Hi, I'd like us to add a delivery robot for hotels to the catalogue. It drives by itself from reception to a guest's door with snacks, towels or a parcel. Small hotels would buy one or two and look after them with their own handyman, so he has to be able to change wheels and battery without taking the covers off. It should look friendly: a rounded, snowman-like figure with a face. Plan on 300 a year.

It carries up to 10 kg in a closed, locked bin, at least 250 mm across at the mouth and 230 deep, with its rim 650 to 800 above the floor so nobody has to stoop. At the door it opens by itself within 3 seconds. It shouldn't pinch fingers with more than 50 N, or give way to a 100 N tug while locked. People will push on it when it's open, so 50 N at the edge mustn't break anything. Staff need a way in when the battery is flat.

It has to pass 700 mm doorways, turn on the spot inside a 650 mm circle in a lift, stay under 1 m tall and weigh less than 45 kg. Lifts are called by 900 MHz radio. Speed is 0.8 m/s, with 5 degree ramps, 5 mm sills and 8 hours on a charge, and it finds its own charger. Fully loaded it mustn't tip over at 15 degrees. There are stairs in these corridors, and it must never drive down them. If it touches someone's ankle it stops. There's a stop button, and if the power dies it mustn't run away on a ramp, but staff must still be able to push it aside.

## Design

**Fitting a figure into a lift**

I take 40 kg empty and 50 kg loaded. The hard cases are the loaded ramp, the turn inside 650 mm, and a high bin on a small base.

The turning circle fixes the wheels. With the driven axle at one end, about 110 mm behind the front of a 536 mm body, the tail's corners sweep a radius of 431 mm, an 862 mm circle. With the axle in the middle, the furthest point is the bumper's corner at 282 mm, so the circle is 565 mm. Four castors carry the corners.

A bin low in the body would steady the robot. But a rim at 650 or more with a normal depth puts the cargo high anyway, and a deeper bin only makes people reach further. So the bin hangs in the head and the crown is its lid. The mouth is 291 mm across, the depth 263 mm and the rim 719 mm up. Its rim is screwed down over an aluminium ring in the head and its floor rests on a foam pad, so the 10 kg goes down through steel stays and four uprights, and not through the head's plastic wall. To keep the centre of mass low, the two lower plates are steel (6 and 4 mm), the three upper ones aluminium, and the 4 kg battery lies between the wheels.

**Keeping the driven wheels on the floor**

On the ramp the loaded robot needs 50 × 9.81 × sin 5° = 43 N. Gathering speed at 0.5 m/s² takes 25 N and rolling about 10 N. That is 78 N × 0.0825 m / 2 = 3.2 N m a wheel. Bought 165 mm hub motors give 4 N m rated and 10 peak, without a gearbox or belt.

Fixed rigidly among four castors, these wheels would lift over any hollow. So each sits on its own milled aluminium arm, pivoted 100 mm ahead of the axle. A spring of about 6.2 N/mm, squeezed by 16 mm and 80 mm from the pivot, gives 80 N at the wheel; wheel and arm add 29 N. The rate at the wheel is 6.2 × 0.8² = 4 N/mm, so a 12 mm hollow still leaves about 61 N. Taken forwards, the ramp asks for friction of 78 / 218 = 0.36 at most. One ground 12 mm shaft carries both arms and stands still, which keeps the wheels parallel while each arm moves alone.

For a 5 mm sill, the two front castors carry about 136 N when loaded and need 0.64 of that as push, 87 N. That is friction of about 0.4 to 0.45. Forward thrust also presses the driven wheels down, so I take sills forwards and will test them on polished floors.

**A lid that lifts itself and gives way**

I estimate 3.5 N m to lift the shut lid. A 3.5 N m worm motor straight on the hinge would have nothing to spare. Through a 33 mm crank and a 114 mm link, the levers when shut are 18.0 mm at the crank and 32.4 mm at the hinge, so the lid gets 3.5 × 32.4 / 18.0 = 6.3 N m. The worm holds the lid without a brake. The crank is a brass clamp that slips on its spindle at 4.5 N m, so a forced lid doesn't strip the gears.

A push slips the crank until two 5 mm pins meet the ends of tracks in the hinge knuckles at 95 degrees. I size these for 60 N at the rim: 60 × 453 / 2 / 11 = 1,240 N a pin, and nearly 1,300 with the lid's own lean. The pin's hole in the aluminium leaf then bears 1,300 / (5 × 14) × (4 + 6 × 3.65 / 14) = 103 N/mm² at most, against a yield of 240. The hinge stands on a 5 mm aluminium ring on four steel stays, and not on the head's plastic wall.

Rubber edges and a foam cushion that switch on touch fill most of the pinch zone under and beside the hinge. A solenoid bolt locks the front. A key at the back of the head draws the same bolt by cable when the battery is flat.

**Seeing, touching and stopping**

The laser scanner looks out through a 25 mm gap round the front of the base, with its plane 148 mm up. A depth camera sits in the head's band, and sonars sit in the base ring. Four drop sensors look down at the floor 455 mm from the middle, at least 250 mm ahead of the castors. A stop from 0.8 m/s in 0.4 s takes 160 mm, and their delay 45 mm more.

Near obstacles the robot slows to 0.25 m/s, and the bumpers are sized for that speed. Each is a bent steel bar with a rubber safety edge, on two rods with 15 mm of travel and springs that rise from 15 to 105 N. Each rod runs in two ball bushes 40 mm apart, because a corner hit would jam plain ones. At the end of the stroke the floor plate's edge is 1 mm behind the bar and backs it.

When power goes, a relay shorts the motor windings. A friction brake would hold on a ramp, but without a hand release it would also stop staff pushing the robot aside.

**Shells, wiring and the handyman**

The large shells are vacuum formed from ABS sheet. At 300 a year a one-sided mould suits pieces nearly 500 mm across better than closed injection tools. In return every wall must taper, each shell has one sheet thickness, and all openings are routed or drilled afterwards. The small face pieces are printed in resin. Plates and brackets are laser cut, which needs no tooling. Motors, castors, battery, sensors, computer and the 900 MHz radio are bought.

I build from the floor plate up: bumpers and drive arms, top plate with castors, battery, skirt and sill, then the deck with its boards. The loom of base and deck goes in before the torso and head cover it, and the head's leads follow through the neck. Each motor lead has a slack loop and a plug on the floor plate. Castors, hub motors and battery come out from below with all covers on, and two belly halves let one hold the battery while a hand takes its strap. For deeper work, the bin comes out, four screws are reached through the head plate, the base's loom is unplugged on the deck, and the body lifts off.

**Where it stands against the brief**

- Bin 291 mm across, 263 deep, rim at 719: met.
- Width 502 mm for the 700 doorway, turning circle 565, height 886: met with the lid shut. Open, the lid stands up to 1.19 m and reaches about 90 mm behind the rear bumper, or 130 if pushed onto its stops.
- Mass: 40 kg estimated against 45, to be weighed.
- Speed: 560 degrees a second on a 165 mm wheel is 0.8 m/s, met. Ramp: met on torque; grip to be tested, as on sills.
- Running time: 24 V × 20 Ah = 480 Wh against 50 W × 8 h = 400 Wh. That is enough for a new battery if the 50 W average holds, to be tested. Worn to 80% it lasts 384 / 50 = 7.7 hours, so it must be larger, or be replaced at 400 / 480 = 83%. The coils of the wheel brakes asked for below may add (480 − 400) / 8 = 10 W at most, and then nothing is left for wear.
- Lid: the crank's 106 degrees take 1.8 s at 10 rpm unloaded; under load to be timed.
- Fingers: missed behind the bin's mouth. The flange there reaches to 231 − 175 = 56 mm from the hinge, where the lid's weight alone presses with 3.5 / 0.056 = 63 N, and the bare band beside the cushion comes closer still. Cushion and edges must reach in over both, or a spring must carry part of the lid. At the mouth itself about 45 N estimated, to be tested, above all at the bin's rear rim, close to the hinge. This relies on the motor's current being watched. With that dead, the slip alone would allow 110 N or more. So a second, separate current limit on the control board stops the lid motor. It acts in shutting alone, as one that lets the motor lift the lid would allow (3.5 + 3.5) / 0.08 = 88 N at the rear rim, 80 mm from the hinge. The lid's weight alone gives 3.5 / 0.08 = 44 N there, so the limit trips before the motor adds 50 × 0.08 − 3.5 = 0.5 N m at the lid. Whether it can be set so fine without false stops is to be tested.
- 100 N tug: the striker takes 100 × 453 / 418 = 108 N and holds, as its foot bends at 108 × 13.5 / 18.75 = 78 N/mm² at the first screw, against 235 for its steel; the lid's bonded joints and the bought latch are to be tested. Flat battery: missed. The key draws the bolt, and then a lift of about 25 N at the rim slips the crank, but the crown sits 719 − 717 = 2 mm above the band and gives fingers no hold. The lid needs a grip at the front.
- 50 N on the open lid: missed for a sudden push. For one that grows slowly it is met by the sums that follow, with little to spare, and to be tested. The stops are sized for 60 N, but on its castors alone the empty robot would tip over first: backwards at 392 × 0.144 / 1.19 = 47 N or less with its castors turned inwards, and sideways at about 60 × 0.72 / 1.19 = 36 N. Moving the castors out isn't enough: the 43 mm left inside the 650 mm circle would put their pivots 170 mm out both ways, which bears 392 × 0.150 / 1.19 = 49 N. So six acetal feet under the floor plate's edge catch the robot, 230 mm out at the rear and 198 at the sides. At 10 mm above the floor they clear a 5 mm sill, and the end of a 5 degree ramp, which rises (231 − 144) × tan 5° = 7.6 mm under the rear ones. The empty robot's centre of mass is about 0.22 m up and, with the lid open, 0.02 m behind the middle. It leans furthest with its castors turned outwards. Backwards that is 10 / (230 − 184) = 0.22 rad, and the feet bear 392 × (0.230 − 0.020 − 0.22 × 0.22) / 1.19 = 53 N; the driven wheels hang clear by then, so their springs don't push. Sideways it is 10 / (198 − 130) = 0.147 rad, and they bear 392 × (0.198 − 0.22 × 0.147) / 1.19 = 55 N, less 1 for the low wheel's spring. A sudden 50 N that is kept up brings the robot onto its feet with a swing. Backwards, with its castors turned inwards, it falls through 10 / (230 − 144) = 0.116 rad and gains at least (50 × 1.19 − 392 × 0.111) × 0.116 = 1.9 J. The feet then hold it back with 392 × (0.210 − 0.22 × 0.116) − 50 × 1.19 = 13 N m, which fades to nothing within 13 / (392 × 0.22) = 0.15 rad, so they take up only 13 × 0.15 / 2 = 1 J. What stops that swing has to be worked out.
- 15 degree tilt: about 20 estimated, to be tested. The uphill castors leave the floor at around 10.
- Stairs: missed beside the robot. Ahead, 205 mm to stop within 250, if the tyres grip at 50 × 2 / (218 − 47) = 0.58, as braking takes 47 N off the sprung wheels; to be tested on real edges. Nothing looks down at the sides, so turning beside an edge relies on the map. A drop sensor on each side must take that over; its view past the tyres, and how far off it must see an edge, have to be worked out.
- Ankles: missed at full speed. From 0.25 m/s about 13 of the 15 mm are used, to be tested. The bumpers don't cover a hit at full speed, and a soft nose has no room to: 0.5 × 50 × 0.8² = 16 J over the 43 mm left inside the 650 mm circle is 370 N on average, of which braking takes 100 at most. A safety-rated laser scanner must replace the present one and slow the robot to 0.25 m/s before it reaches anyone. Such scanners are larger, so its room behind the gap has to be worked out, and the distance at which it slows the robot.
- Power loss: missed. It can be pushed slowly, but creeps down a 5 degree ramp at up to 0.2 m/s by estimate, to be tested. Each hub motor needs a spring-applied brake of more than 43 × 0.0825 / 2 = 1.8 N m, with a hand release; it adds weight, and draws current as long as it is held off. Its room at the hub, and a release that staff can reach, have to be worked out.
- Stop button, charging contacts, lift radio and service from below: provided; radio and docking to be tested on site.

The weakest point is the narrow castor track under a high bin. A sideways push of about 60 N at the bin's rim can tilt the empty robot onto its feet, and about 89 N can tip it over, or less if it comes suddenly.

The side drop sensors, the safety-rated scanner, the wheel brakes, the finger protection behind the mouth, the lid's grip and a remedy for a sudden push on the open lid aren't in the model that follows, and all of them hold up release.

design.py (build123d, millimetres) builds the pieces and their assembly, and ends with product, the parts list, where each made piece names the folder of its shop programs. Its other words: bodies: what moves as one, the first standing still; joins: how the copies of a body hold; joints: a tree, each at 0 in the pose drawn; stops: copies that meet at the end of a range; loops: pins that close a linkage; rolls: how it runs on the floor; springs: their two ends; cables: drawn only; order: each copy with the way it comes from, and how far; show: about six seconds of the product at work; along: threaded on before the wire is fixed; carries: the load of its use; yearly: how many are made in a year; spec: the ratings, loads, sizes and flows of such a product; drives: what moves each axis; tools: tool points with their payload. Part 1 of 4:

FILE: design.py
"""Hotel delivery robot: two hub-motor wheels, four castors, and a cargo bin in the head under a powered lid.

The face looks along -y. An azimuth runs from the face toward +x, the robot's left.
A profile is a list of corners (u, v) or (u, v, radius). The shells are drawn about the robot's upright axis.
"""

import math
from functools import cache

from build123d import *


# ---------------------------------------------------------------- the skin
WALL = 3  # vacuum-formed ABS
THIN_WALL = 2.4  # bin and lid liner
BASE_PLAN = (234, 245, 79, 90, 140)  # half width, half length, centre of a corner, its radius
SILL_PLAN = (247, 248, 30, 34, 211)
PLAN_CORE = -60  # skirt and sill profiles are offsets from their plan, and are flat inside this one
SKIRT_Z, SKIRT_TOP, SILL_TOP = 54, 132, 135
SKIRT = [(0, SKIRT_Z), (-1.2, 82, 12), (-7, 96, 12), (-8.5, SKIRT_TOP, 6), (PLAN_CORE, SKIRT_TOP)]
SILL = [(0, 122), (-0.6, SILL_TOP, 6), (PLAN_CORE, SILL_TOP)]
RING_Z, SHOULDER_Z, RING_TOP = 136.5, 214, 236
RING = [(247, RING_Z), (244, SHOULDER_Z, 6), (233.5, SHOULDER_Z, 2), (232.5, RING_TOP, 6), (0, RING_TOP)]
GAP_TOP, GAP_END_Y = 160, -88  # the laser gap, 220 degrees wide from the scanner
GUARD, GUARD_X, GUARD_W = [(106, WALL / 2), (89.5, WALL / 2), (89.5, 65)], 171, 90  # keeps fingers in that gap off a wheel
LIGHT_R, LIGHT_W, LIGHT_H = 233.6, 7, 13
TORSO_Z, SEAM_Z, NECK_Z = 229, 412, 455  # a fine step runs round the foot of the collar
TORSO = [(239, TORSO_Z), (231, 305, 260), (174.5, SEAM_Z, 6), (171.5, SEAM_Z + 1, 1), (166, 428, 40), (162, NECK_Z, 5), (0, NECK_Z)]
HEAD_TOP = 692
HEAD = [(233, HEAD_TOP), (229.5, 560, 260), (163, NECK_Z, 6), (0, NECK_Z)]
BAND_Z, BAND_TOP = 693.5, 717
BAND = [(232, BAND_Z), (228.5, BAND_TOP, 4), (0, BAND_TOP)]
CROWN_Z, CROWN_R, DOME_Z, DOME_R = 719, 222, 663, 223  # a cone that runs into a sphere
CROWN_LEAN = math.degrees(math.atan2(CROWN_Z - DOME_Z, CROWN_R) + math.acos(DOME_R / math.hypot(CROWN_R, CROWN_Z - DOME_Z)))
EYE_AZIMUTH, EYE_Z, EYE_W, EYE_H = 15.5, 617, 12, 52
SMILE_Z, SMILE_CHORD, SMILE_SAG, SMILE_W = 543, 62, 4, 5
BOW_Z, KNOT_W, KNOT_H = 434, 19, 26
WING = [(14, -8, 5), (38, -13, 30), (73, -13, 8), (73, 13, 8), (38, 13, 30), (14, 8, 5)]
INSERT_PLAY, INSERT_LIP, GLUE = 0.4, 3, 0.15
LENS_PITCH, LENS_PORT, CAMERA_Z = 28, 10, 704
SONAR_AZIMUTHS, SONAR_Z, SONAR_PITCH, SONAR_PORT = (-40, 0, 40, 180), 184, 30, 17.5
WINDOW_FROM, WINDOW_SPAN, WINDOW_TOP, WINDOW_R = 18, 56, 78, 139.5  # about the corner's centre
WINDOW_HALF = WINDOW_SPAN / 2 - 0.2  # leaves 0.5 for glue at each end
BUMPER_Z, BUMPER_H, STRIP_H, STRIP_T, BAR_T = 39, 30, 27, 13, 4
BUMPER_Y, BAR_DROP = -253, 2.5  # the middle of the carrier bar, which passes under the skirt; the rubber leads the sill by 20, 5 more than its stroke
BUMPER_FLAT, BUMPER_BENDS = 49, ((74, 177), (14.5, 436))  # from the middle: a straight, then angle and radius

# The rear console, vents
CONSOLE_W, CONSOLE_CORNER, CONSOLE_DRAFT = 200, 56, 2
CONSOLE_TOP, CONSOLE_FOOT = (175, 444), (226, 356)  # y, z of the sloping face's edges
PANEL_DOWN, PANEL_CUT, PANEL_SCREWS = 47, (90, 52), (101, 44)
VENT_D, VENT_PITCH, VENT_Z, VENT_GRID = 5, 10, 318, (8, 3)
SWITCH_AZIMUTH, SOCKET_AZIMUTH, FUSE_AZIMUTH, PANEL_HOLE = 200, 160, 215, 20.2
LIGHT_AZIMUTH, LIGHT_LEAD_Z, LIGHT_LEAD_HOLE = 148, 221, 6
STOP_AZIMUTH, RELEASE_AZIMUTH, STOP_Z, STOP_PORT = 150, 210, 660, 22.3  # stop button and the latch's key release, on the back of the head
EDGE_AZIMUTH, EDGE_SPAN, EDGE_R = 143, 38, 206  # soft safety edges take the band's place beside the hinge, where the lid could pinch
CUSHION_R, CUSHION_HALF = 178, 180 - EDGE_AZIMUTH - EDGE_SPAN / 2  # between them a safety cushion takes the band's whole width, under hinge and lug
WHEEL_WELL, WHEEL_WELL_R = (431, 176), 15  # clear of the tyres, which swing forward as they rise, with the buffers fully squeezed
MIDDLE_WELL, WELL_R = (244, 288), 22
RING_OPENING, NECK_OPENING, BAND_OPENING = 205, 128, 156
TRUNK_XY, TRUNK_NOTCH = (52, 128), 14

# ---------------------------------------------------------------- chassis
CLEAR = {3: 3.4, 4: 4.5, 5: 5.5, 6: 6.6}  # clearance holes; a tapped hole is drawn at its thread's diameter
CLINCH = {3: 4.2, 4: 5.4, 6: 8.75}  # drilled holes for clinch nuts and standoffs
SUNK_HEAD = 8.96  # ISO 10642 M4
DOWEL_D, DOWEL_L, DOWEL_GRIP = 4, 12, 0.03  # ISO 2338; the piece that keeps a dowel is reamed with the undersize reamer, the other H7
EDGE_BREAK = 0.3  # the chamfer on the floor plate's cut edges, which hands meet under the robot; they are drawn square
GROMMET_HOLE, GROMMET_SEAT = 20, 28
WIDE_HOLE, WIDE_BORE = 35, 28  # the deck's grommets, which every plug of the base's loom passes
PLATE_INSET = -12
FLOOR_Z, FLOOR_T = 22, 6  # it carries the pivot blocks and their dowels, and its edge backs the bumpers
TOP_Z, TOP_T = 85, 4
DECK_Z, DECK_T, DECK_R = 230, 3, 226
HEAD_PLATE_Z, HEAD_PLATE_R, HAND_HOLE = 449, 155, 170  # with the bin out, a hand reaches the boards through it
HEAD_RING_Z, HEAD_RING_T, HEAD_RING_R = 689, 5, (154, 227.5)  # it takes the twist of a push on the open lid
ON_FLOOR, ON_TOP, ON_DECK = FLOOR_Z + FLOOR_T, TOP_Z + TOP_T, DECK_Z + DECK_T
ON_HEAD_PLATE, ON_HEAD_RING = HEAD_PLATE_Z + DECK_T, HEAD_RING_Z + HEAD_RING_T
SIDES = (1, -1)


def corners(x, y, about=(0, 0)):
    return [(about[0] + i * x, about[1] + j * y) for j in (-1, 1) for i in SIDES]


def turned(azimuth, x, y):
    """Where a point lies once it is turned about the robot's axis."""
    c, s = math.cos(math.radians(azimuth)), math.sin(math.radians(azimuth))
    return x * c - y * s, x * s + y * c


def polar(azimuth, r, across=0):
    return turned(azimuth, across, -r)


POSTS, END_POSTS, POST_AF, POST_THREAD = corners(92, 62), [(0, -216), (0, 216)], 13, 18
LOWER_POST, UPPER_POST = TOP_Z - ON_FLOOR, DECK_Z - ON_TOP
KEY_HOLE = 12  # in the head plate, over the deck's four screws. With these out and the base's loom unplugged on the deck, the body lifts off; sill and skirt follow, for the wheel driver
UPRIGHTS, UPRIGHT_L = corners(85, 85), HEAD_PLATE_Z - ON_DECK
SKIRT_POSTS = corners(172, 128)
FEET, FOOT_D, FOOT_H, FOOT_WEB = [(s * 62, 223) for s in SIDES] + corners(190, 140), 16, 12, 6  # 10 above the floor, they catch the robot when a slow push on the open lid tilts it
CASTORS, CASTOR_D, CASTOR_TRAIL, CASTOR_BOLTS, CASTOR_PLATE, CASTOR_WELL = corners(110, 164), 63, 20, 24, 2.5, 110
CASTOR_SCREWS = [p for c in CASTORS for p in corners(CASTOR_BOLTS, CASTOR_BOLTS, c)]

# Drive modules
TRACK, WHEEL_D, WHEEL_W, AXLE_D, AXLE_FLATS = 380, 165, 45, 16, 14
AXLE_Z = WHEEL_D / 2
ARM_X, ARM_W, ARM_SWING, ARM_LEAN = 149, 26, 7, 28
# Each arm swings by itself, on two flanged bushes and its own spring. The ground shaft that carries both stands still, and keeps the wheels parallel
PIVOT_Y, PIVOT_Z, PIVOT_D, PIVOT_BORE = -100, 47, 12, 14  # low, so that a newton of thrust shifts the wheel's load by only 0.47 N
SHAFT_L, CROSS_PIN_D, CROSS_PIN_L = 346, 4, 24
ARM_RISE = PIVOT_Z - AXLE_Z
ARM_TOP, ARM_UNDER, ARM_FOOT, ARM_BOSS, ARM_TAIL = 21, -6.7, -28, 10, 27  # from the axle, but the boss is a radius about the pivot


def on_lean(along, up, above=AXLE_Z):
    """y, and the height above a level, of a point that is measured from the pivot along the arm's sloping back."""
    y, z = turned(ARM_LEAN, along, up)
    return PIVOT_Y + y, PIVOT_Z + z - above


def lean_meets(up, height):
    """Where a line along that slope comes to a height over the axle."""
    return on_lean((height - on_lean(0, up)[1]) / math.sin(math.radians(ARM_LEAN)), up)


ARM = [(*on_lean(-ARM_BOSS, -ARM_BOSS), ARM_BOSS), (*lean_meets(-ARM_BOSS, ARM_FOOT), 12), (-40, ARM_FOOT, 4), (-34, ARM_UNDER, 9), (ARM_TAIL, ARM_UNDER, 3),
       (ARM_TAIL, ARM_TOP, 3), (*lean_meets(ARM_BOSS, ARM_TOP), 12), (*on_lean(-ARM_BOSS, ARM_BOSS), ARM_BOSS)]
CAP_L, CAP_W, CAP_T, CAP_SCREWS, CAP_THREAD = 50, 25, 19, 18, 17
CHEEK_T, FORK_GAP, PIVOT_BASE, PIVOT_HALF, PIVOT_SCREWS = 8, ARM_W + 2.6, 8, 12, 9  # each block swivels on its dowel into line with the shaft, and is then screwed tight
PIVOT_W, CHEEK_AT = FORK_GAP + 2 * CHEEK_T, (FORK_GAP + CHEEK_T) / 2
CROSS_PIN_X = ARM_X + CHEEK_AT  # one pin fixes the shaft in the left block's outer cheek; shaft and blocks are drilled at both ends, and go in either way round
BUFFER_D, BUFFER_H, BUFFER_STUD, DROOP_Y = 16, 20, 6, -50
SPRING_D, SPRING_WIRE, SPRING_COILS, SPRING_FREE, SPRING_FITTED = 26, 2.8, 8, 66, 50  # 100 N, and 110 N at the floor with the wheel's weight; the castors take the other 165 N
SPRING_AT = 80  # along the slope; the wheel feels 4 N/mm, and keeps its grip while the castors climb a sill
TOWER_T, TOWER_BEND, TOWER_W, TOWER_TOE, TOWER_KNEE, TOWER_SCREWS = 5, 7.5, 30, -124, 56, (-97, -115)
TOWER_UP = ARM_BOSS + SPRING_FITTED + TOWER_T / 2
TOWER = [(TOWER_TOE, TOWER_T / 2), (on_lean(TOWER_KNEE, TOWER_UP)[0], TOWER_T / 2), *[on_lean(along, TOWER_UP, ON_TOP) for along in (TOWER_KNEE, SPRING_AT + 16)]]
FLOOR_SLOT = [(108, -34, 5), (164, -34, 4), (164, -85, 8), (260, -85), (260, 85), (164, 85, 8), (164, 55, 4), (108, 55, 5)]  # a hub motor drops through it, with its leads and their plug
TOP_SLOT = [(108, -45, 5), (131, -45, 5), (131, -68, 5), (164, -68, 4), (164, -93, 4), (260, -93), (260, 90), (164, 90, 5), (164, 48, 5), (108, 48, 5)]
PLUG_X, PLUG_Y, PLUG_L, LEAD_CLIP_Y, LEAD_CLIP_SCREW = 114, 55, 50, 68, 16  # each hub motor's plug lies on the floor plate, in reach from below
LEAD_WAYS = [(s * PLUG_X, 99) for s in SIDES]  # grommets

# Bumper guides. Laser and sonars slow the robot to 0.25 m/s near an obstacle. The quick stop begins 10 ms after a switch trips,
# and with the springs it halts the loaded robot within 13 of the stroke. The strips are safety edges, so a push on the flank stops it too
BUMPER_TRAVEL, GUIDE_X, GUIDE_Y, GUIDE_L, GUIDE_SCREWS = 15, 36, -207, 30, corners(12, 9)  # ball bushes: plain ones would jam when a corner is hit
GUIDE_PITCH = 40  # two blocks to a rod, which take a corner's moment as a couple; they are lined up on the rod before their screws are tightened
GUIDE_ROWS = (GUIDE_Y, GUIDE_Y + GUIDE_PITCH)
BUMPER_TRIP, BACKSTOP_GAP = 1.5, 1  # at the end of the stroke the floor plate's edge lies this close behind the bar, and takes what is left of a blow
STRIP_LEAD_X, STRIP_GLAND = 13, 6  # the strip's lead leaves through the bar in a moulded gland
GUIDES = [(end, s * GUIDE_X) for end in (0, 180) for s in SIDES]
ROD_Y, ROD_D, COLLAR_D, FLAG_D = BUMPER_Y + BAR_T / 2, 8, 17, 5
RETURN_D, RETURN_WIRE, RETURN_COILS, RETURN_FREE = 21, 1.6, 3, 31.5  # two give 15 N at rest, 24 N where the switch trips and 105 N at the end
RETURN_FITTED, WASHER_T = GUIDE_Y - GUIDE_L / 2 - ROD_Y, 1.6
COLLAR_L, ROD_GROOVE = RETURN_FITTED - BUMPER_TRAVEL, RETURN_FITTED + GUIDE_PITCH + GUIDE_L + WASHER_T
FORK_Y, FORK_PLUG, SENSOR_EARS = -122, (6, 12), 10.5
ROD_L = FORK_Y - BUMPER_TRIP - ROD_Y
EARS = [(s * SENSOR_EARS, 0) for s in SIDES]
CORNER_SENSOR_R = 118

# Battery, electrics and their seats
THIN_SHEET = 2
BATTERY, BATTERY_Z, BATTERY_WELL, BATTERY_POLES = (140, 174, 82), FLOOR_Z + 3.5, (143, 177), (3.6, 72)
BATTERY_PLUG = 16
MAT, MAT_Y = (136, 66, 5), 52  # soft foam; squeezed by 30%, it presses the battery up against its straps
BELLY_T, BELLY_SCREWS = 4, corners(40, 95.5) + corners(79, 24)
BELLY_Z = FLOOR_Z - BELLY_T
BELLY = [(86, 16, 6), (86, 84, 6), (60, 104, 6)]  # two halves: either holds the battery, and a hand takes its pull strap between them
STRAP_H = BATTERY_Z + BATTERY[2] - ON_TOP
STRAP, STRAP_W, STRAP_SCREWS = [(-98, 1), (-74, 1), (-74, STRAP_H + 1), (74, STRAP_H + 1), (74, 1), (98, 1)], 26, (89, 40)
CONTACT_Y, CONTACT_X, CONTACT_D, CONTACT_H, CONTACT_STUD, CONTACT_BLOCK, CONTACT_SCREWS = 139, 18, 14, 11, 16, (52, 24, 8), 6  # between the rear bumper's rods
LASER_Y, LASER_SCREWS, LASER_WELL, SEAT_H, SEAT_W, SEAT_SCREWS = -180, 18, 54, 16, 52, (52, 16)
SEAT = [(-60, 1), (-39, 1), (-39, SEAT_H - 1), (39, SEAT_H - 1), (39, 1), (60, 1)]
DRIVER_Y, DRIVER, DRIVER_SCREWS = 164, (150, 80, 31), (69, 28)
RELAY_XY, RELAY, RELAY_SCREWS = (91, 0), (26, 32, 36), 21
FRONT_WAY, DOCK_WAY, POWER_WAY, DRIVE_WAY = (0, -110), (-25, 108), (-58, 122), (58, 122)  # grommets
TOP_WAYS, DECK_WAYS = [FRONT_WAY, DOCK_WAY, *LEAD_WAYS], [FRONT_WAY, POWER_WAY, DRIVE_WAY]
BREAK_X, BREAK_Y, BREAK_CLIP_Y = 115, 135, 122  # the drive's and the battery's leads part at two plugs on the deck, keyed differently; a clip holds the body's half of each
BREAK_CLIP_HOLES = [(s * (BREAK_X + LEAD_CLIP_SCREW), BREAK_CLIP_Y) for s in SIDES]
BOARD, BOARD_CORNER, BOARD_T, BOARD_SCREWS, BOARD_Z = (140, 76), 3, 1.6, (65, 33), DECK_Z + 10
CONTROL_Y, POWER_Y = -45, 45
BOARD_POSTS = [p for y in (CONTROL_Y, POWER_Y) for p in corners(*BOARD_SCREWS, (0, y))]
COMPUTER_XY, COMPUTER, COMPUTER_SCREWS, EAR_T = (-145, 0), (90, 130, 45), (30, 71), 2.5
CONTACTOR_XY, CONTACTOR_SCREWS = (145, 45), 28
RADIO_XY, RADIO_SCREWS = (145, -50), 35
FAN_XY, FAN_SCREWS, FAN_PORT = (0, 152), 25, 57
FAN_HOLES = corners(FAN_SCREWS, FAN_SCREWS, FAN_XY)
SPEAKERS, SPEAKER_SCREWS, SPEAKER_PORT = [(52, -152), (-52, -152)], 21, 48
RING_SCREWS = [polar(a, 214) for a in (70, 160, 250, 340)]
SONAR_R, SONAR_FOOT_R, SONAR_SCREWS, SONAR_FOOT_SCREWS, SONAR_BRACKET_W = 219.5, 192, 14, 12, 38
# Behind each sonar a drop sensor looks out and down through the laser gap, at the rear through a port. It sees the floor 455 from the middle,
# 250 or more ahead of the castors; the loaded stop from 0.8 m/s takes 205, of which their sampling and filter take 45
DROP_DIP, DROP_KNEE, DROP_LEG, DROP_AT, DROP_LENS, DROP_PORT, DROP_PORT_Z = 35, 183, 42, 31.5, 10, 16, 148
DROP_SLOPE = Pos(DROP_KNEE, 0, -1) * Rot(0, DROP_DIP - 90, 0)
DROP_SEAT, DROP_TOE = DROP_SLOPE * Pos(-DROP_AT, 0, 1) * Rot(0, 0, 90), (DROP_SLOPE * Pos(-DROP_LEG, 0, 0)).position
SONAR_BRACKET = [(DROP_TOE.X, DROP_TOE.Z), (DROP_KNEE, -1), (SONAR_R - 1, -1), (SONAR_R - 1, SONAR_Z - 11 - DECK_Z)]
DECK_CLINCHES = [*RING_SCREWS, *BREAK_CLIP_HOLES, *corners(*COMPUTER_SCREWS, COMPUTER_XY), *[(CONTACTOR_XY[0], CONTACTOR_XY[1] + s * CONTACTOR_SCREWS) for s in SIDES]]

# Head frame, bin and lid
STAY_AZIMUTHS, STAY_W, STAY_T, STAY_SCREWS, STAY_FOOT_R, STAY_TOP_R = (45, 135, 225, 315), 30, 3, 8, 138, 193  # they bear a hand that leans on the open lid
STAY_Z = NECK_Z + WALL
STAY = [*[(r, STAY_T / 2) for r in (130, 151)], *[(r, HEAD_RING_Z - STAY_Z - STAY_T / 2) for r in (180, 202)]]
NECK_SCREWS = [polar(a, STAY_FOOT_R, s * STAY_SCREWS) for a in STAY_AZIMUTHS for s in SIDES]
STAY_TOP_SCREWS = [polar(a, STAY_TOP_R, s * STAY_SCREWS) for a in STAY_AZIMUTHS for s in SIDES]
BIN_Z, BIN_FLANGE_R, PAD_R, PAD_T = 454, 175, (86, 98), 3
BIN = [(BIN_FLANGE_R, BAND_TOP), (148, BAND_TOP, 4), (122, BIN_Z, 25), (0, BIN_Z)]
RIM_SCREWS = [polar(30 + 60 * k, 168) for k in range(6)]
LINER_Z = 731
ON_LINER = LINER_Z + THIN_WALL
LINER_R = CROWN_R - (WALL + GLUE) / math.cos(math.radians(CROWN_LEAN))
LINER = [(LINER_R - 0.5 * math.tan(math.radians(CROWN_LEAN)), CROWN_Z + 0.5), (LINER_R - (ON_LINER - CROWN_Z) * math.tan(math.radians(CROWN_LEAN)), ON_LINER, 6),
         (144, ON_LINER, 4), (110, 780, 30), (0, 780)]
SEAL_R, SEAL_W, SEAL_FOOT, SEAL_LIP, SEAL_TIP_R = 151, 8, 2, 1.7, 163  # its lip pushes the lid up with 1.2 N m, a third of the lid's weight: the motor adds nothing to shut it
SEAL_H = LINER_Z - BAND_TOP - THIN_WALL + 0.4  # as it lies on the bin's flange; 14 when free
# The hinge stands high, on round knuckles: the leaves don't scissor, and the lid stays 14 clear of the cushion
HINGE_Y, HINGE_Z, HINGE_D, HINGE_BORE, KNUCKLE_R = 231, 738, 8, 10, 16
LID_OPEN, LID_STOP = 85, 95  # the motor opens it so far; a push slips the crank, and the lid comes onto the stops inside its knuckles
STOP_PIN_D, STOP_PIN_L, STOP_PIN_AT, TRACK_W, TRACK_DEEP = 5, 20, 11, 5.4, 5.5  # 60 N on the open lid's rim put 1300 N on each pin
LEAF_W, LEAF_T, LEAF_END, LEAF_SCREWS, LEAF_DOWELS, BAND_LEAF_X = 14, 10, 165, (180, 206), (171, 197), 40  # on the head ring, so that no plastic carries the hinge
LEAF_H, LEAF_FILLET = HINGE_Z - ON_HEAD_RING, 5
LEAF = [(LEAF_END - HINGE_Y, -LEAF_H), (-4, -LEAF_H), (KNUCKLE_R, -8, KNUCKLE_R), (KNUCKLE_R, KNUCKLE_R, KNUCKLE_R), (-KNUCKLE_R, KNUCKLE_R, KNUCKLE_R),
        (-KNUCKLE_R, LEAF_T - LEAF_H, LEAF_FILLET), (LEAF_END - HINGE_Y, LEAF_T - LEAF_H)]
LID_LEAF_END, LID_LEAF_X = 155, BAND_LEAF_X + LEAF_W + 1.3
HINGE_CLIP_X, HINGE_HEAD_X = BAND_LEAF_X - LEAF_W / 2, LID_LEAF_X + LEAF_W / 2 + 1.3
BAND_LEAF_SCREWS, BAND_LEAF_DOWELS = ([(s * BAND_LEAF_X, y) for s in SIDES for y in row] for row in (LEAF_SCREWS, LEAF_DOWELS))
# In the head ring a leaf's rear dowel has a round hole, which places it, and its front dowel a slot toward that hole, which only aims it
LEAF_SLOTS, LEAF_PILOTS, DOWEL_SLOT_L = BAND_LEAF_DOWELS[::2], BAND_LEAF_DOWELS[1::2], 5
# Leaves and lug are screwed to the backing metal on metal. Their countersunk heads locate them, and face the bin through the liner
LID_LEAF_SCREWS, SCREW_PORT = [(s * LID_LEAF_X, y) for s in SIDES for y in (162, 188)], 10
BACKING_R, BACKING_HALF, BACKING_T = (150, 206), 75, 6  # a horseshoe, which spreads the hinge's load round the liner
ON_BACKING = ON_LINER + BACKING_T
HINGE_NOTCH, LEAF_NOTCH = 114, 17  # half the width of the lid's raised rear edge, under which a key reaches the lug's pin; the width round a leaf
CRANK_Y, CRANK_Z, CRANK_R, CRANK_X, CRANK_T, CRANK_HUB, CRANK_TIP = 188, 638, 33, -9, 10, 15, 7  # it swings on the bin's side, far from both dead centres
DRUM_D, CRANK_TAIL, CRANK_SLIT, CLAMP_AT = 20, 24, 4, 16  # the split crank grips the spindle's drum, and slips on it at 4.5 N m
DISC_PAIRS, DISC_STACK = 3, 3.35  # nested pairs of disc springs under its screw, squeezed from 3.75 until the crank holds that torque: 475 N, and 650 N at most
SPINDLE_X, SPINDLE_HUB, SPINDLE_BORE, SET_SCREW_AT, JOURNAL_D = -20.5, 24, (8, 12.5), 5.5, 8
LINK_L, LINK_X, LINK_T, LINK_EYE, LINK_W, BUSH_D = 114, 1.5, 4, 13, 8, 7
LUG_Y, LUG_Z, LUG_X, LUG, LUG_SCREWS, LUG_THREAD = 194, 726, 6, (36, 15, 12), (22, 35), 9.5
LUG_WINDOW = (-1, 44, 184, 220)  # in the liner: x from, to; y from, to
LINK_SLIT, RING_SLOT = (0, 6.5, 170, 206), (-6, 12, 165, 200)  # in cushion and head ring
MOTOR_X, MOTOR_BRACKET_T, MOTOR_BRACKET_Y, MOTOR_BRACKET_W = -24, 3, 189, 50
MOTOR_BRACKET = [(-52, -1.5), (MOTOR_X + 1.5, -1.5), (MOTOR_X + 1.5, CRANK_Z - 43 - HEAD_RING_Z)]
BEARING_X, BEARING_BRACKET_T, BEARING_BRACKET_Y, BEARING_BRACKET_W = 16, 4, 187, 54  # it takes the link's side load off the gear motor
BEARING_BRACKET = [(52, -2), (BEARING_X + 2, -2), (BEARING_X + 2, CRANK_Z - 16 - HEAD_RING_Z)]
BEARING, BEARING_FOOT, BEARING_PITCH, BEARING_PASS = (44, 18, 10.5), 5.5, 31, 12  # it swivels, floats on its screws and goes on last, so it lines itself up with the motor's shaft
BEARING_SCREWS = [(CRANK_Y + s * BEARING_PITCH / 2, CRANK_Z) for s in SIDES]
MOTOR_SCREWS = [(CRANK_Y + j * 15, CRANK_Z + k) for j in SIDES for k in (13, -35)]
END_SWITCH_X, END_SWITCH_L, END_NUT_H, END_SWITCH_HOLE = 12, 40, 4, 8.5  # 1 mm from the crank pin's head, set by its nuts
OPEN_LEAD = 8  # crank degrees: the switch sees the edge of the pin's head so much before its middle, and stops the motor
LATCH_X, LATCH_Y, LATCH_Z, LATCH_STROKE, LATCH_SCREWS = -29, -187, 703, 10, 11
LATCH_L, BOLT_X, BOLT_L, BOWDEN_SOCKET = 42, -37, 44, 10
RELEASE_SLOT, EDGE_LEAD = (-196, -184, -12, 20), polar(127, 216)  # in the head ring
STRIKER_T, STRIKER_W, STRIKER_EYE, STRIKER_SCREWS, STRIKER_SLOT = 3, 18, 9, (15, 29), (11, 28)  # the bolt has 1.5 of play all round
STRIKER = [(STRIKER_T / 2, LATCH_Z - 7.5 - LINER_Z), (STRIKER_T / 2, -STRIKER_T / 2), (54, -STRIKER_T / 2)]
SHUT_XY, SHUT_GAP = (46, LATCH_Y), 1.5  # the shut switch sees the striker itself, in its last 0.5 mm; set by its nuts
STRIKER_BACKING, STRIKER_BACKING_T = (-40, 44, LATCH_Y - STRIKER_W / 2, LATCH_Y + STRIKER_W / 2), 6
CAMERA_Y, CAMERA, CAMERA_SCREWS = -211, (84, 20, 19), 25
LID_FEET = [polar(s * 25, 195) for s in SIDES]


def crank_angle(lid):
    """The crank's angle from +y toward +z when the lid stands open by so many degrees."""
    y, z = turned(-lid, LUG_Y - HINGE_Y, LUG_Z - HINGE_Z)
    y, z = y + HINGE_Y - CRANK_Y, z + HINGE_Z - CRANK_Z
    span = math.hypot(y, z)
    return math.degrees(math.atan2(z, y) + math.acos((span**2 + CRANK_R**2 - LINK_L**2) / (2 * span * CRANK_R)))


def on_crank_circle(angle):
    y, z = turned(angle, CRANK_R, 0)
    return CRANK_Y + y, CRANK_Z + z


CRANK_SHUT, CRANK_OPEN = crank_angle(0), crank_angle(LID_OPEN)
(PIN_Y, PIN_Z), OPEN_SWITCH = on_crank_circle(CRANK_SHUT), on_crank_circle(CRANK_OPEN - OPEN_LEAD)
CRANK_ROOT = 8  # where its flanks begin to taper

UP = (Align.CENTER, Align.CENTER, Align.MIN)
DOWN = (Align.CENTER, Align.CENTER, Align.MAX)
CUT = Mode.SUBTRACT


# ---------------------------------------------------------------- outlines
def outline(rows):
    """The face inside a closed profile."""
    points, runs = [Vector(*row[:2]) for row in rows], []
    for k, row in enumerate(rows):
        here = points[k]
        back, on = (points[k - 1] - here).normalized(), (points[(k + 1) % len(rows)] - here).normalized()
        radius, half = row[2] if len(row) > 2 else 0, math.radians(back.get_angle(on)) / 2
        reach = radius / math.tan(half)
        runs.append((here + back * reach, here + (back + on).normalized() * (radius / math.sin(half) - radius) if radius else None, here + on * reach))
    edges = []
    for (start, middle, end), following in zip(runs, runs[1:] + runs[:1]):
        if middle is not None:
            edges.append(Edge.make_three_point_arc(start, middle, end))
        if (following[0] - end).length > 1e-6:
            edges.append(Edge.make_line(end, following[0]))
    face = Face(Wire(edges))
    return face if face.normal_at().Z > 0 else -face


def inset(rows, by):
    """An open profile moved to its left; its corners keep their centres."""
    points = [Vector(*row[:2]) for row in rows]
    ways = [(b - a).normalized() for a, b in zip(points, points[1:])]
    moved = []
    for row, point, before, after in zip(rows, points, ways[:1] + ways, ways + ways[-1:]):
        point += Vector(0, 0, 1).cross(before + after) * (by / (1 + before.dot(after)))
        moved.append((point.X, point.Y, row[2] - by * math.copysign(1, before.cross(after).Z) if len(row) > 2 else 0))
    return moved


def shell_profile(rows, wall, past):
    """The section inside a shell's skin, wall further in, and carried on past the rim."""
    way = 1 if rows[-1][1] > rows[0][1] else -1
    (r0, z0, _), *rest = inset(rows, way * wall)
    z = rows[0][1] - way * past
    return outline([(r0 + (rest[0][0] - r0) * (z - z0) / (rest[0][1] - z0), z), *rest, (rest[-1][0], z)])


def skin(rows, wall=0, past=0):
    """The solid inside a round shell."""
    return Solid.revolve(Plane.XZ * shell_profile(rows, wall, past), 360, Axis.Z)


def radius_at(rows, z):
    """The radius of a straight stretch of a profile, and its lean from upright."""
    a, b = next((a, b) for a, b in zip(rows, rows[1:]) if min(a[1], b[1]) <= z <= max(a[1], b[1]))
    slope = (b[0] - a[0]) / (b[1] - a[1])
    return a[0] + slope * (z - a[1]), -math.degrees(math.atan(slope))


def on_wall(rows, azimuth, z):
    """A place on a round shell, with z pointing out of it and y up."""
    r, lean = radius_at(rows, z)
    return Rot(0, 0, azimuth) * Pos(0, -r, z) * Rot(90 - lean, 0, 0)


def plan(sizes, offset=0):
    """A rounded square of eight tangent arcs."""
    a, b, x, y, r = sizes
    side, end = ((y * y + (a - x) ** 2 - r * r) / (2 * (a - x - r)), (x * x + (b - y) ** 2 - r * r) / (2 * (b - y - r)))
    first, last = math.degrees(math.asin(y / (side - r))), 90 - math.degrees(math.asin(x / (end - r)))
    p, m, q = (Vector(x, y) + Vector(*turned(t, r + offset, 0)) for t in (first, (first + last) / 2, last))
    flip = lambda v, i, j: Vector(i * v.X, j * v.Y)
    arcs = [(flip(p, 1, -1), (a + offset, 0), p), (p, m, q), (q, (0, b + offset), flip(q, -1, 1)), [flip(v, -1, 1) for v in (q, m, p)]]
    return Face(Wire([Edge.make_three_point_arc(*[Vector(v) * s for v in arc]) for s in SIDES for arc in arcs]))


def plan_skin(sizes, rows, wall=0, past=0):
    """The solid inside a shell whose profile runs round a rounded square."""
    profile, sectors = shell_profile(rows, wall, past), []
    for arc in plan(sizes).edges():
        start = arc.start_point()
        section = Plane(origin=start, x_dir=(start - arc.arc_center).normalized(), z_dir=(start - arc.arc_center).cross(Vector(0, 0, 1))) * profile
        sectors.append(Solid.revolve(section, math.degrees(arc.length / arc.radius), Axis(arc.arc_center, (0, 0, 1))))
    box = profile.bounding_box()
    return Solid.extrude(Pos(0, 0, box.min.Y) * plan(sizes, PLAN_CORE + 10), (0, 0, box.size.Y)).fuse(*sectors).clean().solid()


def sheet_section(middle, thickness, radius=None):
    """The section of a bent strip about its middle line; the inside radius is one thickness unless it is given."""
    rows = [middle[0], *[(*p, (radius or thickness) + thickness / 2) for p in middle[1:-1]], middle[-1]]
    return Plane.XZ * outline(inset(rows, thickness / 2) + inset(rows, -thickness / 2)[::-1])


def slot(x0, x1, y0, y1, r=4):
    return outline([(x0, y0, r), (x1, y0, r), (x1, y1, r), (x0, y1, r)])


def rear_sector(inner, outer, half):
    """A part of a ring about the robot's axis, so many degrees to each side of +y."""
    a, b = ([polar(180 + k * half, r) for k in (-1, 0, 1)] for r in (outer, inner))
    return Face(Wire([Edge.make_three_point_arc(*a), Edge.make_line(a[2], b[2]), Edge.make_three_point_arc(*b[::-1]), Edge.make_line(b[0], a[0])]))


def both_sides(rows):
    return [outline([(s * row[0], *row[1:]) for row in rows]) for s in SIDES]


def holes(points, d):
    return [Pos(x, y) * Face(Wire.make_circle(d / 2)) for x, y in points]


def prism(faces, low, high, plane=Plane.XY):
    """Cutters: the faces, drawn on that plane, from low to high along its normal."""
    return [Solid.extrude(plane.offset(low) * face, plane.z_dir * (high - low)) for face in faces]


def on_place(place, d, depth=8):
    """A cutter for a hole through a shell."""
    return place * Solid.make_cylinder(d / 2, 2 * depth, Plane.XY.offset(-depth))


def sunk_from_below(points, thickness):
    """Cutters for countersunk M4 screws whose heads lie flush at z = 0."""
    r, head = CLEAR[4] / 2, SUNK_HEAD / 2
    cutter = Solid.revolve(Plane.XZ * outline([(0, 0), (head, 0), (r, head - r), (r, thickness), (0, thickness)]), 360, Axis.Z)
    return [Pos(x, y) * cutter for x, y in points]


# ---------------------------------------------------------------- shells
def base_wells():
    """The opening in skirt and sill for wheels, posts and cables, and the laser's."""
    x, y, u, v = WHEEL_WELL[0] / 2, WHEEL_WELL[1] / 2, MIDDLE_WELL[0] / 2, MIDDLE_WELL[1] / 2
    half = [(u, -v, WELL_R), (u, -y, 10), (x, -y, WHEEL_WELL_R), (x, y, WHEEL_WELL_R), (u, y, 10), (u, v, WELL_R)]
    return [outline(half + [(-p, -q, r) for p, q, r in half]), *holes([(0, LASER_Y)], LASER_WELL)]


def window_notch(side):
    centre, ends = Vector(side * BASE_PLAN[2], -BASE_PLAN[3]), (side * WINDOW_FROM, side * (WINDOW_FROM + WINDOW_SPAN))
    rows = [(*polar(ends[0], 120), 6), polar(ends[0], 180), polar(ends[1], 180), (*polar(ends[1], 120), 6), (*polar(sum(ends) / 2, 124), 60)]
    return Pos(centre) * outline(rows)


def make_skirt():
    with BuildPart() as skirt:
        add(plan_skin(BASE_PLAN, SKIRT))
        add(plan_skin(BASE_PLAN, SKIRT, WALL, 1), mode=CUT)
        add(prism(base_wells() + holes(SKIRT_POSTS, CLEAR[4]), SKIRT_TOP - WALL - 2, SKIRT_TOP + 1), mode=CUT)
        add(prism([window_notch(s) for s in SIDES], SKIRT_Z - 1, WINDOW_TOP), mode=CUT)
    return skirt.part


def make_sill():
    with BuildPart() as sill:
        add(plan_skin(SILL_PLAN, SILL))
        add(plan_skin(SILL_PLAN, SILL, WALL, 1), mode=CUT)
        add(prism(base_wells() + holes(SKIRT_POSTS, CLEAR[4]), SKIRT_TOP - 1, SILL_TOP + 1), mode=CUT)
    return sill.part


@cache
def make_corner_window():
    with BuildPart() as window:
        with BuildSketch(Plane.YZ.rotated((0, 0, -WINDOW_HALF))):
            with Locations((-WINDOW_R, 0)):
                Rectangle(WALL, WINDOW_TOP - SKIRT_Z - 0.1, align=Align.MIN)
        revolve(axis=Axis.Z, revolution_arc=2 * WINDOW_HALF)
    return window.part


def ring_ports():
    """Place and diameter of each hole in the base ring's wall."""
    r = radius_at(RING, SONAR_Z)[0]
    sonars = [(Rot(0, 0, a) * Pos(s * SONAR_PITCH / 2, -r, SONAR_Z) * Rot(90, 0, 0), SONAR_PORT) for a in SONAR_AZIMUTHS for s in SIDES]
    return [*sonars, *[(on_wall(RING, a, SONAR_Z), PANEL_HOLE) for a in (SWITCH_AZIMUTH, SOCKET_AZIMUTH, FUSE_AZIMUTH)],
            (on_wall(RING, LIGHT_AZIMUTH, LIGHT_LEAD_Z), LIGHT_LEAD_HOLE), (on_wall(RING, SONAR_AZIMUTHS[-1], DROP_PORT_Z), DROP_PORT)]


def make_base_ring():
    with BuildPart() as ring:
        add(skin(RING))
        add(skin(RING, WALL, 1), mode=CUT)
        add(prism(holes([(0, 0)], 2 * RING_OPENING) + holes(RING_SCREWS, CLEAR[4]), ON_DECK - 1, RING_TOP + 1), mode=CUT)
        add(prism([slot(-270, 270, -270, GAP_END_Y)], RING_Z - 1, GAP_TOP), mode=CUT)
        add([on_place(*port, 6) for port in ring_ports()], mode=CUT)
    return ring.part


CONSOLE_SLOPE = math.degrees(math.atan2(CONSOLE_TOP[1] - CONSOLE_FOOT[1], CONSOLE_FOOT[0] - CONSOLE_TOP[0]))
PANEL_HOLES = corners(PANEL_SCREWS[0] / 2, PANEL_SCREWS[1] / 2)
PANEL_PLACE = Pos(0, *CONSOLE_TOP) * Rot(-CONSOLE_SLOPE, 0, 0) * Pos(0, PANEL_DOWN, 0)


def torso_skin(wall=0, past=0):
    """The solid inside the torso and its rear console."""
    (y0, z0), (y1, z1), low = CONSOLE_TOP, CONSOLE_FOOT, TORSO_Z + 8 - wall
    grow = (z1 - low) * math.tan(math.radians(CONSOLE_DRAFT)) - wall
    half, corner = CONSOLE_W / 2 + grow, CONSOLE_CORNER + grow
    side = inset([(2 * y1 - y0, 2 * z1 - z0), (y0, z0, 12), (-10, z0)], wall)
    with BuildPart() as console:
        extrude(Pos(0, 0, low) * outline([(-half, 0), (half, 0), (half, y1 + grow, corner), (-half, y1 + grow, corner)]), amount=z0 - low + 5, taper=CONSOLE_DRAFT)
        extrude(Plane.YZ * outline([*side, (-10, low - 1), (side[0][0], low - 1)]), amount=CONSOLE_W, both=True, mode=Mode.INTERSECT)
        rim = [e for e in console.edges() if e.center().Z > z1 - 10 and e.center().Y > 30 and e.bounding_box().size.Z < 100 and (abs(e.center().X) > 40 or e.center().Z < z1 + 10)]
        fillet(rim, 7 - wall)
    return skin(TORSO, wall, past).fuse(console.part).solid()


def neck_opening():
    with BuildSketch() as opening:
        Circle(NECK_OPENING)
        with Locations(TRUNK_XY):
            Circle(TRUNK_NOTCH)
    return opening.face()


def bow_faces(shrink=0):
    faces = [*both_sides(WING), slot(-KNOT_W / 2, KNOT_W / 2, -KNOT_H / 2, KNOT_H / 2, 5)]
    return [Pos(0, BOW_Z) * (Face(f.outer_wire().offset_2d(-shrink)) if shrink else f) for f in faces]


def eye_face(shrink=0):
    w, h = EYE_W / 2 - shrink, EYE_H / 2 - shrink
    return slot(-w, w, EYE_Z - h, EYE_Z + h, w)


def smile_face(shrink=0):
    with BuildSketch() as smile:
        SlotArc(Edge.make_three_point_arc((-SMILE_CHORD / 2, SMILE_Z + SMILE_SAG / 2), (0, SMILE_Z - SMILE_SAG / 2), (SMILE_CHORD / 2, SMILE_Z + SMILE_SAG / 2)), SMILE_W - 2 * shrink)
    return smile.face()


def from_front(faces):
    return prism(faces, 100, 260, Plane.XZ)


def vents():
    return [(p.position.X, VENT_Z + p.position.Y) for p in GridLocations(VENT_PITCH, VENT_PITCH, *VENT_GRID).local_locations]


def panel_cut():
    """The touch panel's opening as the router sees it from above, and the heights between which it lies."""
    w, h = PANEL_CUT[0] / 2, PANEL_CUT[1] / 2
    high, low = (PANEL_PLACE * Pos(0, -h, -WALL)).position, (PANEL_PLACE * Pos(0, h, 0)).position
    return slot(-w, w, high.Y, low.Y, 7), low.Z - 2.2 * WALL, high.Z + 2.2 * WALL


def make_torso():
    with BuildPart() as torso:
        add(torso_skin())
        add(torso_skin(WALL, 1), mode=CUT)
        add(prism([neck_opening(), *holes(NECK_SCREWS, CLEAR[4])], ON_HEAD_PLATE - 1, NECK_Z + 1), mode=CUT)
        add(from_front(bow_faces()), mode=CUT)
        opening, low, high = panel_cut()
        add(prism([opening], low, high) + prism(holes(PANEL_HOLES, CLEAR[3]), -WALL - 1, 1, Plane(PANEL_PLACE)), mode=CUT)
        add(prism(holes(vents(), VENT_D), -240, -200, Plane.XZ), mode=CUT)
    return torso.part


RELEASE_PLACE = on_wall(HEAD, RELEASE_AZIMUTH, STOP_Z)
STOP_PLACE = on_wall(HEAD, STOP_AZIMUTH, STOP_Z) * Rot(0, 0, 90)
HEAD_PORTS = [(STOP_PLACE, STOP_PORT), (RELEASE_PLACE, PANEL_HOLE)]


def make_head_shell():
    with BuildPart() as head:
        add(skin(HEAD))
        add(skin(HEAD, WALL, 1), mode=CUT)
        add(prism([neck_opening(), *holes(NECK_SCREWS, CLEAR[4])], NECK_Z - 1, STAY_Z + 1), mode=CUT)
        add([Rot(0, 0, s * EYE_AZIMUTH) * from_front([eye_face()])[0] for s in SIDES], mode=CUT)
        add(from_front([smile_face()]), mode=CUT)
        add([on_place(*port) for port in HEAD_PORTS], mode=CUT)
    return head.part


def make_insert(rows, pads, lip):
    """Dark pads that fill their openings in a shell, on a lip that is bonded behind it."""
    with BuildPart() as insert:
        add(from_front([lip]))
        add(skin(rows, WALL + GLUE, 1), mode=Mode.INTERSECT)
        outside = skin(rows, -0.2)
        add([pad & outside for pad in from_front(pads)])
        add(skin(rows, WALL + 2, 2), mode=CUT)
    return insert.part


@cache
def make_eye():
    return make_insert(HEAD, [eye_face(INSERT_PLAY)], eye_face(-INSERT_LIP))


def make_smile():
    return make_insert(HEAD, [smile_face(INSERT_PLAY)], smile_face(-INSERT_LIP))


def make_bow_tie():
    w, h = WING[2][0] + INSERT_LIP, KNOT_H / 2 + INSERT_LIP - 1
    return make_insert(TORSO, bow_faces(INSERT_PLAY), slot(-w, w, BOW_Z - h, BOW_Z + h, 8))


def band_slots():
    x, w, h = STRIKER_T / 2, STRIKER_SLOT[0] / 2, STRIKER_SLOT[1] / 2
    return [*holes([(0, 0)], 2 * BAND_OPENING), slot(x - w, x + w, LATCH_Y - h, LATCH_Y + h)]


def band_notch():
    """Room for the two safety edges and the cushion between them."""
    with BuildSketch() as notch:
        add(rear_sector(EDGE_R - 5, 250, CUSHION_HALF + EDGE_SPAN))
        add(rear_sector(CUSHION_R - 2, EDGE_R, CUSHION_HALF + 0.7))
        fillet(notch.vertices(), 6)
    return notch.face()


LENSES = [(k * LENS_PITCH, CAMERA_Z) for k in (-1, 0, 1)]


def make_head_band():
    with BuildPart() as band:
        add(skin(BAND))
        add(skin(BAND, WALL, 1), mode=CUT)
        add(prism(band_slots() + holes(RIM_SCREWS, CLEAR[4]) + holes([SHUT_XY], END_SWITCH_HOLE), BAND_TOP - WALL - 1, BAND_TOP + 1), mode=CUT)
        add(prism([band_notch()], BAND_Z - 1, BAND_TOP + 1), mode=CUT)
        add(from_front(holes(LENSES, LENS_PORT)), mode=CUT)
    return band.part


def make_bin():
    with BuildPart() as cargo_bin:
        revolve(Plane.XZ * outline(BIN + inset(BIN, -THIN_WALL)[::-1]), Axis.Z)
        add(prism(holes(RIM_SCREWS, CLEAR[4]), BAND_TOP - 1, BAND_TOP + 4), mode=CUT)
    return cargo_bin.part


def crown_skin(wall=0, past=0):
    r, lean, z = DOME_R - wall, math.radians(CROWN_LEAN), CROWN_Z - past
    rim = (CROWN_R - wall / math.cos(lean) + past * math.tan(lean), z)
    with BuildPart() as dome:
        with BuildSketch(Plane.XZ):
            with BuildLine():
                arc = CenterArc((0, DOME_Z), r, CROWN_LEAN, 90 - CROWN_LEAN)
                Polyline(arc @ 1, (0, z), rim, arc @ 0)
            make_face()
        revolve(axis=Axis.Z)
    return dome.part


def crown_notches():
    """The raised rear edge, and the ways of the two leaves."""
    leaves = [slot(s * LID_LEAF_X - LEAF_NOTCH / 2, s * LID_LEAF_X + LEAF_NOTCH / 2, CROWN_Z, ON_BACKING + LEAF_T + 3, 5.5) for s in SIDES]
    return [slot(-HINGE_NOTCH, HINGE_NOTCH, CROWN_Z - 10, LINER_Z + 1.5, 5.5), *leaves]


def make_crown():
    with BuildPart() as crown:
        add(crown_skin())
        add(crown_skin(WALL, 1), mode=CUT)
        add(prism(crown_notches(), -240, -170, Plane.XZ), mode=CUT)
    return crown.part


def liner_notch():
    with BuildSketch() as notch:
        add(slot(-HINGE_NOTCH, HINGE_NOTCH, BACKING_R[0], CROWN_R + 6))
        Circle(BACKING_R[1] + 1, mode=CUT)
        fillet(notch.vertices().group_by(Axis.Y)[0], 4)
        add(slot(*LUG_WINDOW))
    return notch.face()


LUG_HOLES = [(x, LUG_Y) for x in LUG_SCREWS]
STRIKER_HOLES = [(x, LATCH_Y) for x in STRIKER_SCREWS]


def make_lid_liner():
    with BuildPart() as liner:
        add(skin(LINER))
        add(skin(LINER, THIN_WALL, 1), mode=CUT)
        add(prism([liner_notch(), *holes(LID_LEAF_SCREWS, SCREW_PORT), *holes(STRIKER_HOLES, CLEAR[4])], CROWN_Z - 1, ON_LINER + 1), mode=CUT)
    return liner.part


# ---------------------------------------------------------------- plates
GUIDE_HOLES = [turned(end, x + u, y + v) for y in GUIDE_ROWS for end, x in GUIDES for u, v in GUIDE_SCREWS]
FORK_HOLES = [turned(end, x + s * SENSOR_EARS, FORK_Y) for end, x in GUIDES for s in SIDES]
BELLY_HOLES = [(x, y) for x, y in BELLY_SCREWS if y > 0]

CONTACTS = [(s * CONTACT_X, CONTACT_Y) for s in SIDES]
CONTACT_HOLES = [(0, CONTACT_Y + s * CONTACT_SCREWS) for s in SIDES]
BUFFERS = [(s * ARM_X, DROOP_Y) for s in SIDES]
TOWER_HOLES = [(s * ARM_X, y) for s in SIDES for y in TOWER_SCREWS]
RELAY_HOLES = [(RELAY_XY[0], RELAY_XY[1] + s * RELAY_SCREWS) for s in SIDES]
PIVOT_HOLES = [(s * ARM_X + k * PIVOT_SCREWS, PIVOT_Y) for s in SIDES for k in SIDES]
PIVOT_DOWELS = [(s * ARM_X, PIVOT_Y) for s in SIDES]
CORNERS = [Pos(s * BASE_PLAN[2], -BASE_PLAN[3]) * Rot(0, 0, s * (WINDOW_FROM + WINDOW_SPAN / 2)) for s in SIDES]
CORNER_HOLES = [tuple((c * Pos(s * SENSOR_EARS, -CORNER_SENSOR_R)).position)[:2] for c in CORNERS for s in SIDES]
SEAT_HOLES, DRIVER_HOLES = corners(*SEAT_SCREWS, (0, LASER_Y)), corners(*DRIVER_SCREWS, (0, DRIVER_Y))
LEAD_CLIP_HOLES = [(s * (PLUG_X + LEAD_CLIP_SCREW), LEAD_CLIP_Y) for s in SIDES]
SONAR_HOLES = [polar(a, SONAR_FOOT_R, s * SONAR_FOOT_SCREWS) for a in SONAR_AZIMUTHS for s in SIDES]
SPEAKER_HOLES = [p for c in SPEAKERS for p in corners(SPEAKER_SCREWS, SPEAKER_SCREWS, c)]
RADIO_HOLES = [(RADIO_XY[0], RADIO_XY[1] + s * RADIO_SCREWS) for s in SIDES]
HEAD_UNIT_HOLES = [*[(s * CAMERA_SCREWS, CAMERA_Y) for s in SIDES], *[(LATCH_X + s * LATCH_SCREWS, LATCH_Y) for s in SIDES]]


def castor_well(x, y):
    """Room for a castor to swivel, open toward its corner of the base."""
    r, azimuth = CASTOR_WELL / 2, math.degrees(math.atan2(x - math.copysign(BASE_PLAN[2], x), math.copysign(BASE_PLAN[3], y) - y))
    return Pos(x, y) * Rot(0, 0, azimuth) * outline([(-r, -2 * r), (r, -2 * r), (r, r, r), (-r, r, r)])


def backstop():
    """The floor plate's outline, which follows both bumper bars at the end of their stroke."""
    front = Pos(0, BUMPER_Y + BUMPER_TRAVEL) * bumper_path(BAR_T / 2 + BACKSTOP_GAP)
    rear = Rot(0, 0, 180) * front
    return Wire([*front.edges(), Edge.make_line(front @ 1, rear @ 0), *rear.edges(), Edge.make_line(rear @ 1, front @ 0)])


def make_floor_plate():
    rim = backstop()
    with BuildPart() as plate:
        with BuildSketch() as sketch:
            add(Face(rim))
            RectangleRounded(*BATTERY_WELL, 4, mode=CUT)
            add(both_sides(FLOOR_SLOT) + [castor_well(*c) for c in CASTORS] + holes(CONTACTS, CONTACT_D + 8), mode=CUT)
            fillet([v for v in sketch.vertices() if rim.distance_to(v) < 0.01 and abs(v.X) > BUMPER_FLAT + 1], 4)
            add(holes(POSTS + END_POSTS, CLEAR[6]) + holes(PIVOT_HOLES, CLEAR[5]) + holes(GUIDE_HOLES, CLEAR[4]), mode=CUT)
            add(holes(BUFFERS, 6) + holes(CONTACT_HOLES + BELLY_SCREWS + LEAD_CLIP_HOLES + FEET, 4) + holes(FORK_HOLES, 3), mode=CUT)  # tapped
            add(holes(PIVOT_DOWELS, DOWEL_D), mode=CUT)  # reamed
        extrude(amount=FLOOR_T)
    return plate.part


@cache
def make_belly_plate():
    with BuildPart() as plate:
        with BuildSketch():
            add(outline(BELLY + [(-x, y, r) for x, y, r in BELLY[::-1]]))
        extrude(amount=BELLY_T)
        add(sunk_from_below(BELLY_HOLES, BELLY_T), mode=CUT)
    return plate.part


def make_top_plate():
    with BuildPart() as plate:
        with BuildSketch():
            add(plan(BASE_PLAN, PLATE_INSET))
            RectangleRounded(*BATTERY_WELL, 4, mode=CUT)
            add(both_sides(TOP_SLOT) + holes(TOP_WAYS, GROMMET_HOLE), mode=CUT)
            add(holes(POSTS + END_POSTS, CLEAR[6]) + holes(CORNER_HOLES, CLEAR[3]), mode=CUT)
            add(holes(CASTOR_SCREWS + TOWER_HOLES, CLINCH[6]), mode=CUT)
            add(holes(SKIRT_POSTS + SEAT_HOLES + DRIVER_HOLES + RELAY_HOLES + corners(*STRAP_SCREWS), 4), mode=CUT)  # tapped
        extrude(amount=TOP_T)
        add(prism(holes(TOP_WAYS, GROMMET_SEAT), DECK_T, TOP_T), mode=CUT)  # spot faces to the grommets' panel thickness
    return plate.part


def make_deck():
    with BuildPart() as deck:
        with BuildSketch():
            Circle(DECK_R)
            add(holes(DECK_WAYS, WIDE_HOLE) + holes([FAN_XY], FAN_PORT) + holes(SPEAKERS, SPEAKER_PORT), mode=CUT)
            add(holes(POSTS + UPRIGHTS, CLEAR[6]) + holes(FAN_HOLES, 5.8) + holes(SONAR_HOLES, CLEAR[3]), mode=CUT)
            add(holes(DECK_CLINCHES, CLINCH[4]) + holes(BOARD_POSTS, CLINCH[3]), mode=CUT)
            add(holes(SPEAKER_HOLES + RADIO_HOLES, 3), mode=CUT)  # tapped
        extrude(amount=DECK_T)
    return deck.part


def make_head_plate():
    with BuildPart() as plate:
        with BuildSketch():
            Circle(HEAD_PLATE_R)
            Circle(HAND_HOLE / 2, mode=CUT)
            add(holes(UPRIGHTS, CLEAR[6]) + holes(NECK_SCREWS, CLINCH[4]) + holes([TRUNK_XY], GROMMET_HOLE) + holes(POSTS, KEY_HOLE), mode=CUT)
        extrude(amount=DECK_T)
    return plate.part


def make_head_ring():
    with BuildPart() as ring:
        with BuildSketch():
            Circle(HEAD_RING_R[1])
            Circle(HEAD_RING_R[0], mode=CUT)
            add([slot(*RING_SLOT), slot(*RELEASE_SLOT), *holes([(0, CAMERA_Y), (LATCH_X, LATCH_Y), SHUT_XY, EDGE_LEAD], 12)], mode=CUT)
            add(holes(STAY_TOP_SCREWS + RIM_SCREWS + BAND_LEAF_SCREWS, CLEAR[4]) + holes(HEAD_UNIT_HOLES, CLEAR[3]), mode=CUT)
            add(holes(LEAF_PILOTS, DOWEL_D), mode=CUT)  # reamed
            with Locations(LEAF_SLOTS):
                SlotOverall(DOWEL_SLOT_L, DOWEL_D, rotation=90, mode=CUT)  # milled, H8 across
        extrude(amount=HEAD_RING_T)
    return ring.part


def make_lid_backing():
    with BuildPart() as backing:
        with BuildSketch() as sketch:
            add(rear_sector(*BACKING_R, BACKING_HALF))
            fillet(sketch.vertices(), 12)
            add(holes(LUG_HOLES, 4), mode=CUT)  # tapped
        extrude(amount=BACKING_T)
        add(sunk_from_below(LID_LEAF_SCREWS, BACKING_T), mode=CUT)
    return backing.part


def make_striker_backing():
    with BuildPart() as backing:
        with BuildSketch():
            add(slot(*STRIKER_BACKING))
            add(holes(STRIKER_HOLES, 4), mode=CUT)  # tapped
        extrude(amount=STRIKER_BACKING_T)
    return backing.part


def make_link():
    with BuildPart() as link:
        with BuildSketch() as sketch:
            Rectangle(LINK_L, LINK_W, align=(Align.MIN, Align.CENTER))  # the shank passes the spindle at 10
            add(holes([(0, 0), (LINK_L, 0)], LINK_EYE))
            fillet([v for v in sketch.vertices() if abs(abs(v.Y) - LINK_W / 2) < 0.01], 6)
            add(holes([(0, 0), (LINK_L, 0)], BUSH_D), mode=CUT)  # H7 for the bushes
        extrude(amount=LINK_T)
    return link.part


@cache
def make_battery_mat():
    with BuildPart() as mat:
        with BuildSketch():
            RectangleRounded(*MAT[:2], 5)
        extrude(amount=MAT[2])
    return mat.part


def make_bin_pad():
    with BuildPart() as pad:
        Cylinder(PAD_R[1], PAD_T, align=UP)
        Hole(PAD_R[0])
    return pad.part


@cache
def make_board():
    with BuildPart() as board:
        with BuildSketch():
            RectangleRounded(*BOARD, BOARD_CORNER)
            add(holes(corners(*BOARD_SCREWS), 3.2), mode=CUT)
        extrude(amount=BOARD_T)
    return board.part


def make_control_board():
    return make_board()


def make_power_board():
    return make_board()


# ---------------------------------------------------------------- bent brackets
@cache
def make_spring_tower():
    with BuildPart() as tower:
        extrude(sheet_section(TOWER, TOWER_T, TOWER_BEND), amount=TOWER_W / 2, both=True)
        add(prism(holes([(y, 0) for y in TOWER_SCREWS], CLEAR[6]), -1, TOWER_T + 1), mode=CUT)
        add(on_place(Pos(PIVOT_Y, 0, PIVOT_Z - ON_TOP) * Rot(0, -ARM_LEAN, 0) * Pos(SPRING_AT, 0, TOWER_UP), 6, TOWER_T), mode=CUT)  # tapped for the buffer
    return tower.part


@cache
def make_wheel_guard():
    with BuildPart() as guard:
        extrude(sheet_section(GUARD, WALL), amount=GUARD_W / 2, both=True)
    return guard.part
